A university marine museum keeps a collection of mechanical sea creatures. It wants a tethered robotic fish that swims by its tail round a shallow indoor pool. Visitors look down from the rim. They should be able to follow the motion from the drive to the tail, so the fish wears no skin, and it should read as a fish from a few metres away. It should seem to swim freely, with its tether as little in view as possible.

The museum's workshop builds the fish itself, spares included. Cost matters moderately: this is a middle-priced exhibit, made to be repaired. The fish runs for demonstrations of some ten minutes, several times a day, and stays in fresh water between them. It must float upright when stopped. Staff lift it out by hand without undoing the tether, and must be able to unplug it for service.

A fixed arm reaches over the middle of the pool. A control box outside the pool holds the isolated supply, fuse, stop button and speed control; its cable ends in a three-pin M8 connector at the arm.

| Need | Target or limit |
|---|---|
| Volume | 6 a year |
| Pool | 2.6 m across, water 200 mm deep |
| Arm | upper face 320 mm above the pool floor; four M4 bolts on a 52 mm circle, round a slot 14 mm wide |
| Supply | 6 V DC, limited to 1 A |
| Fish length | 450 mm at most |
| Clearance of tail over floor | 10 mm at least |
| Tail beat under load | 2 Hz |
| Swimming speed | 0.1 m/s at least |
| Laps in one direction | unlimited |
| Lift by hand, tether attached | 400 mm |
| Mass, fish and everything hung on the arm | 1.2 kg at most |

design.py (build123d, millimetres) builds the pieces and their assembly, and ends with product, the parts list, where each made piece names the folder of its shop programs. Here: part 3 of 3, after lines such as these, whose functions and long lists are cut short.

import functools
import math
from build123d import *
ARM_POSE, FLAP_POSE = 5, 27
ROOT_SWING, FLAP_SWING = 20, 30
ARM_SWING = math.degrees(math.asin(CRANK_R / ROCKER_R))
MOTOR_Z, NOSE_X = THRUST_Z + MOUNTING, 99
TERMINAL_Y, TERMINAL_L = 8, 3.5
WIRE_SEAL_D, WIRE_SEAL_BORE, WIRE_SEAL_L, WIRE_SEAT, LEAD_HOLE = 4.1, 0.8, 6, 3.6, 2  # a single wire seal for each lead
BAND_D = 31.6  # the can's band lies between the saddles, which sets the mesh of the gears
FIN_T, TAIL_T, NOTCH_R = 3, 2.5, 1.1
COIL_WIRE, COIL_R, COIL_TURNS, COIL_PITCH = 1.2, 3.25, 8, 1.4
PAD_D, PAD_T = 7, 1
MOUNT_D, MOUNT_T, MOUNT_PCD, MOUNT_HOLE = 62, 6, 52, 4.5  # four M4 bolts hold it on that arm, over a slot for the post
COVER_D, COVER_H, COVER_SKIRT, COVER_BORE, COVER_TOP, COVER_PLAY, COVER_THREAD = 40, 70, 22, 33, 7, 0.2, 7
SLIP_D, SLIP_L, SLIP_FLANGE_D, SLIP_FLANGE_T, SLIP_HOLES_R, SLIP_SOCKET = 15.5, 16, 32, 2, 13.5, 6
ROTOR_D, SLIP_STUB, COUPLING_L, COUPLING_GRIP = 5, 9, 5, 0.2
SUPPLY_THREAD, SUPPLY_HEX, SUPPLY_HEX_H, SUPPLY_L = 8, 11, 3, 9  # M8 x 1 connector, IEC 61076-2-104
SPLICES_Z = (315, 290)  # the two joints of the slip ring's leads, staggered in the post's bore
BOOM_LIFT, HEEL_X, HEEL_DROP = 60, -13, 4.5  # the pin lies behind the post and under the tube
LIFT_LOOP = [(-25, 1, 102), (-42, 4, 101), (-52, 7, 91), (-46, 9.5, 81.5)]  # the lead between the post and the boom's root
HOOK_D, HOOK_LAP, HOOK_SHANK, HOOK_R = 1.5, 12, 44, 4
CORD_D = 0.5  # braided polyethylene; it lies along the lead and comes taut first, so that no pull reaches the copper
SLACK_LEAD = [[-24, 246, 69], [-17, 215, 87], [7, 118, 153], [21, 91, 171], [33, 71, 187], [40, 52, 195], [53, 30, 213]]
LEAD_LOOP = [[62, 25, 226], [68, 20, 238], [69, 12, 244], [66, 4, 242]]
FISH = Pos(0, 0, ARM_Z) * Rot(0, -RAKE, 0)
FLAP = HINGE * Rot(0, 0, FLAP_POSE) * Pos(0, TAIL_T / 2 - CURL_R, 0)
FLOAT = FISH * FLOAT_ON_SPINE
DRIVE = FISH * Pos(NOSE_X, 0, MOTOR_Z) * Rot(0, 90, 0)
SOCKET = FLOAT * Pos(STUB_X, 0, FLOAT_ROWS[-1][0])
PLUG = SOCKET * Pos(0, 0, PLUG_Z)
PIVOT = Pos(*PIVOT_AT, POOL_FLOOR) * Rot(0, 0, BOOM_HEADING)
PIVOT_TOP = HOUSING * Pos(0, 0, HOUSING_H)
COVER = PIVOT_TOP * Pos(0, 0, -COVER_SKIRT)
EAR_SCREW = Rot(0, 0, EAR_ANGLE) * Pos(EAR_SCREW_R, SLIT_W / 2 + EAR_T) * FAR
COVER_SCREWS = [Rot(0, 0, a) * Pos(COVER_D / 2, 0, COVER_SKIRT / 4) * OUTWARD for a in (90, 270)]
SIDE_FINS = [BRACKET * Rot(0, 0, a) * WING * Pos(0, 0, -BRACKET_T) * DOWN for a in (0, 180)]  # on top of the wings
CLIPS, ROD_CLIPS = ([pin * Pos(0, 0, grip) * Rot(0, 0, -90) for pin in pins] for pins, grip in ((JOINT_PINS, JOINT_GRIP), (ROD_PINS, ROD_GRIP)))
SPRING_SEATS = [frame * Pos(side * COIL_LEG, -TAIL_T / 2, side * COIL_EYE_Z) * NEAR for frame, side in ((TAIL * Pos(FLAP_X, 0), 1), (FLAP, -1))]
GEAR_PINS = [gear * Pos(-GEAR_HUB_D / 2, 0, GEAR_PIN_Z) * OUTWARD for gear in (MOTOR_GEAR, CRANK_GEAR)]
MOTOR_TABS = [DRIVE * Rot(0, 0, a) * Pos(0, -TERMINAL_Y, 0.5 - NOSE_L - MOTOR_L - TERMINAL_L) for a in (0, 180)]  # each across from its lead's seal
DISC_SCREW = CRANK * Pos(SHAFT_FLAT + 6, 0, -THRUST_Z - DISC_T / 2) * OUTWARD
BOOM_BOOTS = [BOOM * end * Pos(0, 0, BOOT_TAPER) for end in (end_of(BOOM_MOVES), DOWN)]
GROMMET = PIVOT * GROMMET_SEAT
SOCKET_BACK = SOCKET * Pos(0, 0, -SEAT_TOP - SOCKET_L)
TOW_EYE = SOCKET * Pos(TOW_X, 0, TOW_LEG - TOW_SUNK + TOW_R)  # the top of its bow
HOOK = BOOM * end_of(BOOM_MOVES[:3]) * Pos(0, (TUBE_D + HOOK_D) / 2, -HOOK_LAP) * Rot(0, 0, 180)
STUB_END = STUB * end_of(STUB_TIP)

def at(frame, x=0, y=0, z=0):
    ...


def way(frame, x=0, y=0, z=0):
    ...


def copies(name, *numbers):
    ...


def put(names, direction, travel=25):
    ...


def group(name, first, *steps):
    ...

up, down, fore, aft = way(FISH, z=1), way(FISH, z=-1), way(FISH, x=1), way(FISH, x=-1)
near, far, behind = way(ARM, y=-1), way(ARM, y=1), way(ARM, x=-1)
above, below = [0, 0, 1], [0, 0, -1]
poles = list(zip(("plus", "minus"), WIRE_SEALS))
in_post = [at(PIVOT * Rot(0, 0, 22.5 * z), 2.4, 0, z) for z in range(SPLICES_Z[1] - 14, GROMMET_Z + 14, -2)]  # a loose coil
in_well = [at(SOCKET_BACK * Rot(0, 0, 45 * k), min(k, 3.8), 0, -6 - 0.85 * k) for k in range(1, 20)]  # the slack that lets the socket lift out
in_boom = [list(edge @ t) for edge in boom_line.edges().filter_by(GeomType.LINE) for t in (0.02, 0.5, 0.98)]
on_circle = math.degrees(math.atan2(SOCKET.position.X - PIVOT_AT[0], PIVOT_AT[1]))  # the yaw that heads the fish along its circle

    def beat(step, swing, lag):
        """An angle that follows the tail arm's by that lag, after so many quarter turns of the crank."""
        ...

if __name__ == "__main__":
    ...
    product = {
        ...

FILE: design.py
        "stops": [*[{"joint": "lift", "at": angle, "between": ["Boom heel-1", "Pivot hub-1"]} for angle in (0, BOOM_LIFT)],
                  *[{"joint": "tail root", "at": side * ROOT_SWING, "between": ["Tail fork-1", "Root knuckle-1"]} for side in (-1, 1)],
                  {"joint": "flap", "at": FLAP_SWING - FLAP_POSE, "between": ["Hinge leaf-3", "Flap stop-1"]},
                  {"joint": "flap", "at": -FLAP_SWING - FLAP_POSE, "between": ["Flap-1", "Flap stop-3"]}],
        "bends": [[copy, other] for copy in copies("Leaf spring", 1, 2) for other in ("Leaf button-1", "Tail plate-1")],
        "springs": [{"copy": "Flap spring-1", **{end: [body, at(seat, z=-TAIL_T - PAD_T - COIL_WIRE / 2)] for end, body, seat in zip(("from", "to"), ("tail", "flap"), SPRING_SEATS)}}],
        # The tow cord is tied to the boom's eye and to the tow eye on the float.
        "cables": [{"d": CORD_D, "finish": "grey plastic",
                    "through": [["boom", at(HOOK, HOOK_R, 0, HOOK_SHANK + HOOK_R), way(HOOK, -0.5, -0.3, 1)],
                                *[["boom", point, list((Vector(after) - Vector(before)).normalized())] for before, point, after in zip(SLACK_LEAD, SLACK_LEAD[1:], SLACK_LEAD[2:])],
                                ["fish", at(TOW_EYE), list((TOW_EYE.position - Vector(SLACK_LEAD[-1])).normalized())]]}],
        "drives": [{"joint": "crank", "by": ["Gearmotor-1", "Gearmotor shaft-1"], "rated": 0.1, "peak": 0.2, "speed": 720, "brake": False}],  # 150 rpm unloaded
        "balances": True,  # it swims at its rake, with the weights at mid-slot and a fifth of the float dry
        "stands": False,
        "mounted": ["Pivot housing-1"],
        # One rail: 6 V DC, limited to 1 A, from the control box outside the pool (isolated supply, fuse, latching stop relay, run timer, speed control).
        # It comes in at the supply plug (pin 1 plus, pin 3 minus) and feeds only the gearmotor: 0.5 A at rated torque, 1 A at the limit.
        # "Supply" reaches the slip ring's stator, "Tether" goes from its rotor to the plug on the float, and "Motor" on from there.
        # There is no brake, encoder or sensor.
        "harnesses": [
            {"name": "Supply", "after": "Slip ring screw-1",
             "ends": {"inlet": {"on": "Supply plug-1", "by": "lead", "at": at(COVER, z=COVER_H - SUPPLY_THREAD), "out": below, "row": way(PIVOT, y=1), "pitch": 1.4},
                      "stator": {"on": "Slip ring stator-1", "by": "JST PH 2", "at": at(PIVOT_TOP, z=SLIP_L + SLIP_SOCKET), "out": above, "row": way(PIVOT, y=1)}},
             "runs": [["stator", 75, *[at(PIVOT_TOP * Rot(0, 0, 90 * k), 10, 0, 30 + k) for k in range(4)], "inlet"]],
             "wires": [["+6V", "inlet.1", "stator.1", "AWG26 red flex", 0.5], ["0V", "inlet.3", "stator.2", "AWG26 black flex", 0.5]]},
            # Drawn in from the boom's tip and up the post. The splices are soldered and sealed in adhesive-lined heat-shrink, so no contact lies open
            # in the damp bore; the slack below lets them lift out of the post, where the lead or the slip ring is renewed.
            {"name": "Tether", "after": "Lead grommet-1",
             "ends": {"rotor": {"on": "Slip ring rotor-1", "by": "lead", "at": at(PIVOT_TOP, z=-SLIP_STUB), "out": below, "row": way(PIVOT, y=1), "pitch": 1.2},
                      **{f"{pole} splice": {"by": "splice", "body": "post", "at": at(PIVOT, z=z), "along": below} for (pole, _), z in zip(poles, SPLICES_Z)},
                      "plug": {"on": "Fish socket-1", "drawn": "Plug potting-1", "by": "M5 3", "at": at(STUB_END), "out": way(STUB_END, z=1), "fitted_in_place": True}},
             "holds": {"grommet": {"by": "Lead grommet-1", "at": at(GROMMET, z=-1), "along": way(GROMMET, z=1)},
                       **{name: {"by": f"Boom boot-{n}", "at": at(place, z=2), "along": way(place, z=1)} for n, (name, place) in enumerate(zip(("tip", "root"), BOOM_BOOTS), 1)}},
             "runs": [["rotor", 33, "plus splice", 26, "minus splice", 265, *in_post, "grommet"],
                      {"via": ["grommet", 85, *[at(PIVOT, *point) for point in LIFT_LOOP], "root"], "cover": "twisted"}, ["root", 660, *in_boom, "tip"],
                      {"via": ["tip", 370, *SLACK_LEAD, *LEAD_LOOP, "plug"], "cover": "twisted"}],
             "wires": [["+6V", "rotor.1", "plus splice.1", "AWG26 red flex", 0.5], ["0V", "rotor.2", "minus splice.1", "AWG26 black flex", 0.5],
                       ["+6V", "plus splice.1", "plug.1", "AWG26 grey flex", 0.5], ["0V", "minus splice.1", "plug.3", "AWG26 black flex", 0.5]]},
            # Two plain wires are soldered to the bare motor. Can, rear cap, wire seals and float go over their free ends in turn;
            # the socket is soldered on and potted last, above the float, and goes down into it with its seat.
            {"name": "Motor", "after": "Wire seal-2",
             "ends": {"socket": {"on": "Fish socket-1", "by": "solder", "at": at(SOCKET_BACK), "out": way(SOCKET, z=-1), "row": way(SOCKET, y=1), "pitch": 1.2},
                      **{pole: {"on": "Gearmotor-1", "by": "solder", "at": at(tab), "out": way(tab, x=1), "after": "Capacitor-1"} for (pole, _), tab in zip(poles, MOTOR_TABS)}},
             "holds": {"can": {"by": "tape", "on": "Motor can-1", "at": at(FISH, 43, 0, MOTOR_Z + BAND_D / 2 + 1.1), "along": aft, "after": "Motor saddle-1"},  # self-fusing, right round the can
                       **{f"{pole} seal": {"by": f"Wire seal-{n}", "at": at(seal, z=WIRE_SEAL_L / 2), "along": fore} for n, (pole, seal) in enumerate(poles, 1)}},
             "runs": [["socket", 105, *in_well, at(FLOAT, 80, 0, 23), at(FLOAT, 66, 0, 22), "can"],
                      *[["can", 50, at(FLOAT, 30, 2 * side, 17), at(FLOAT, 19, 6 * side, 13), at(seal, -7, 0, -2.5), f"{pole} seal", 35,
                         *[at(tab * Pos(0, TERMINAL_Y) * Rot(0, 0, a), 0, -TERMINAL_Y, -0.3) for a in (45, 90, 135)], pole]
                        for side, (pole, seal), tab in zip((1, -1), poles, MOTOR_TABS)]],
             "wires": [["+6V", "socket.1", "plus.1", "AWG26 brown flex", 0.5], ["0V", "socket.3", "minus.1", "AWG26 blue flex", 0.5]]},
        ],
        "order": [
            group("rear cap", "Rear cap-1", put("Cap O-ring-2", fore)),
            {"group": "motor", "steps": [{"put": ["Gearmotor-1", "Gearmotor shaft-1"]}, put("Shaft sleeve-1", fore, 30)]},
            group("drive", "Nose cap-1", put("Nose bush-1", fore), put("Cap O-ring-1", aft), put("@motor", aft, 40), put("Lip seal-1", fore), put("Lip seal-2", fore),
                  put(copies("Screw O-ring", 1, 2), fore), put(copies("Motor screw", 1, 2), fore), put("Capacitor-1", aft), put("Motor can-1", aft, 80), put("@rear cap", aft),
                  put(copies("Wire seal", 1, 2), aft), put("Motor saddle-2", fore, 50), put("Motor saddle-1", aft), put(copies("Cap screw", 1, 2), down), put(copies("Cap screw", 3, 4), up),
                  put("Motor gear-1", fore), put("Gear pin-1", way(GEAR_PINS[0], z=-1))),
            group("crank", "Crank disc-1", put("Crank pin-1", down), put("Crankshaft-1", up), put("Disc screw-1", way(DISC_SCREW, z=1)), put("Thrust washer-1", up, 40)),
            group("flap", "Flap-1", put(copies("Hinge leaf", 3, 4), way(FLAP, y=-1)), put(copies("Hinge rivet", 1, 2, 3, 4), way(FLAP, y=-1))),
            group("tail", "Tail plate-1", put("Leaf button-1", near), put(copies("Hinge leaf", 1, 2), near), put(copies("Flap stop", 1, 2), near), put(copies("Flap stop", 3, 4), far),
                  put(copies("Stop rivet", 1, 2, 3, 4), near), put("@flap", way(FLAP, x=-1)), put("Hinge pin-1", down, 40), put("Hinge pin-2", up, 40),
                  put(copies("Hinge clip", 1, 2, 3, 4), far), put(copies("Anchor pad", 1, 3), far), put("Flap spring-1", far),
                  *[put(copy, way(seat, z=side)) for n, seat in enumerate(SPRING_SEATS, 1)
                    for copy, side in ((f"Anchor washer-{n}", 1), (f"Anchor screw-{n}", 1), (f"Anchor pad-{2 * n}", -1), (f"Anchor nut-{n}", -1))],
                  put("Tail fork-1", near), put("Fork cheek-1", far), put(copies("Arm screw", 5, 6), near), put(copies("Arm nut", 5, 6), far)),
            group("knuckle", "Root knuckle-1", put("Flanged bush-3", down), put("Flanged bush-4", up), put("@tail", behind), put("Joint pin-2", up, 40),
                  put("Pin clip-2", way(CLIPS[1], x=-1))),
            group("arm", "Arm hub-1", put("Flanged bush-1", down), put("Flanged bush-2", up), put("Rocker pin-1", down), put("Rocker nut-1", up), put("Arm bar-2", far),
                  put("Body plate-1", near), put("@knuckle", near), put("Arm bar-1", near), put(copies("Arm screw", 1, 2, 3, 4), near), put(copies("Arm nut", 1, 2, 3, 4), far),
                  put("Stay-1", near), put(copies("Fin screw", 1, 2), near), put(copies("Fin washer", 1, 2), far), put(copies("Fin nut", 1, 2), far),
                  put("Leaf spring-1", near), put("Leaf clamp-1", near), put(copies("Leaf screw", 1, 2), near),
                  put("Leaf spring-2", far), put("Leaf clamp-2", far), put(copies("Leaf nut", 1, 2), far)),
            group("side fins", "Fin bracket-1", *[step for n, fin in enumerate(SIDE_FINS) for step in (
                put(f"Side fin-{n + 1}", way(fin, z=1)),
                *[put(copies(name, 3 + 2 * n, 4 + 2 * n), way(fin, z=side)) for name, side in (("Fin washer", 1), ("Fin screw", 1), ("Fin nut", -1))])]),
            group("float", "Float-1", put(copies("Float insert", 1, 2), down, 40), put(copies("Float post", 1, 2), down, 40), put("Dorsal fin-1", way(FLOAT, x=-1), 40)),
            group("upper strip", "Spine strip-2", put("Crank bush-2", up)),
            group("fish", "Spine strip-1", put("Crank bush-1", down), put(copies("Trim weight", 1, 2), up), put(copies("Weight screw", 1, 2), down),
                  put(["Head block-1", *copies("Spine spacer", 1, 2, 3, 4)], up), put("@side fins", down), put("Lower block screw-1", down), put("@upper strip", up),
                  put("Upper block screw-1", up), put("@crank", down, 45), put("Thrust washer-2", up), put("Crank gear-1", up), put("Gear pin-2", way(GEAR_PINS[1], z=-1)),
                  put("@drive", up, 40), put(copies("Spine screw", 1, 2), down), put(copies("Saddle screw", 1, 2), way(DRIVE * EAR_SCREW, z=1)),
                  put("@arm", aft), put("Joint pin-1", up), put("Pin clip-1", way(CLIPS[0], x=-1)),
                  put("@float", up, 50), put(copies("Post screw", 1, 2), down), put("Connecting rod-1", down), put(copies("Rod washer", 1, 2), down),
                  put(copies("Rod clip", 1, 2), way(ROD_CLIPS[0], x=-1)), put("Head plate-1", fore, 40), put(copies("Head screw", 1, 2), way(FISH, y=-1)),
                  put(copies("Head washer", 1, 2), way(FISH, y=1)), put(copies("Head nut", 1, 2), way(FISH, y=1))),
            group("socket", "Fish socket-1", {"put": ["Socket potting-1"], "in_place": "poured"}, *[put(copy, way(SOCKET, z=1)) for copy in ("Socket seat-1", "Socket nut-1", "Tow eye-1")]),
            group("boom", "Boom heel-1", put("Boom-1", way(PIVOT, x=1), 40), put("Boom hook-1", below), *[put(f"Boom boot-{n}", way(place, z=1)) for n, place in enumerate(BOOM_BOOTS, 1)]),
            {"group": "slip ring", "steps": [{"put": ["Slip ring stator-1", "Slip ring rotor-1"]}, put("Rotor coupling-1", below)]},
            group("cover", "Pivot cover-1", put("Supply plug-1", above)),
            group("plug", "Tether plug-1", put("Tether stub-1", way(PLUG, z=1)), {"put": ["Plug potting-1"], "in_place": "poured"}),
            {"put": ["Pivot housing-1"]}, put(["Bearing inner ring-1", "Bearing outer ring-1"], below), put(["Bearing inner ring-2", "Bearing outer ring-2"], above),
            put("Pivot post-1", below, 40), put("Post clip-1", above), put("Pivot hub-1", below, 70), put("Boom screw-1", way(PIVOT, x=1)), put("Pivot foot-1", below),
            put("@boom", above), put("Joint pin-3", way(PIVOT, y=-1)), put("Pin clip-3", way(CLIPS[2], x=-1)), put("Lead grommet-1", way(GROMMET, z=1)),
            put("@slip ring", above), put(copies("Slip ring screw", 1, 2, 3), above), put("@cover", above, 60),
            *[put(f"Cover screw-{n}", way(COVER * place, z=1)) for n, place in enumerate(COVER_SCREWS, 1)], put("@fish", above, 200), put("@socket", way(SOCKET, z=1)),
            put("@plug", way(PLUG, z=1)),
        ],
        "show": [{"move": {"crank": -90 * k, "orbit": 1.5 * k, "yaw": round(min(k / 3, 1) * (on_circle + beat(k, 8, 195)), 1),
                           "tail root": beat(k, 11, 50), "flap": beat(k, 23, 70) - FLAP_POSE}, "seconds": 0.25, "steady": True} for k in range(1, 25)],
        "spec": {"grams": 420 + 450, "volts": 6, "watts": 3, "mates": [["Pivot housing-1", f"PCD {MOUNT_PCD}"]],
                 "work": [{"drive": "crank", "by": "motor", "out": "tail arm", "travel": round(2 * ARM_SWING, 1), "newtons": 180, "rated": 100}],  # N mm, at 2 Hz
                 # The water's peaks on the free-swimming fish at full voltage, 2.3 Hz, with drag and entrained water.
                 "loads": [{"joint": "tail arm", "newton_metres": 0.25}, {"joint": "tail root", "newton_metres": 0.12}, {"joint": "flap", "newton_metres": 0.05}]},
    }
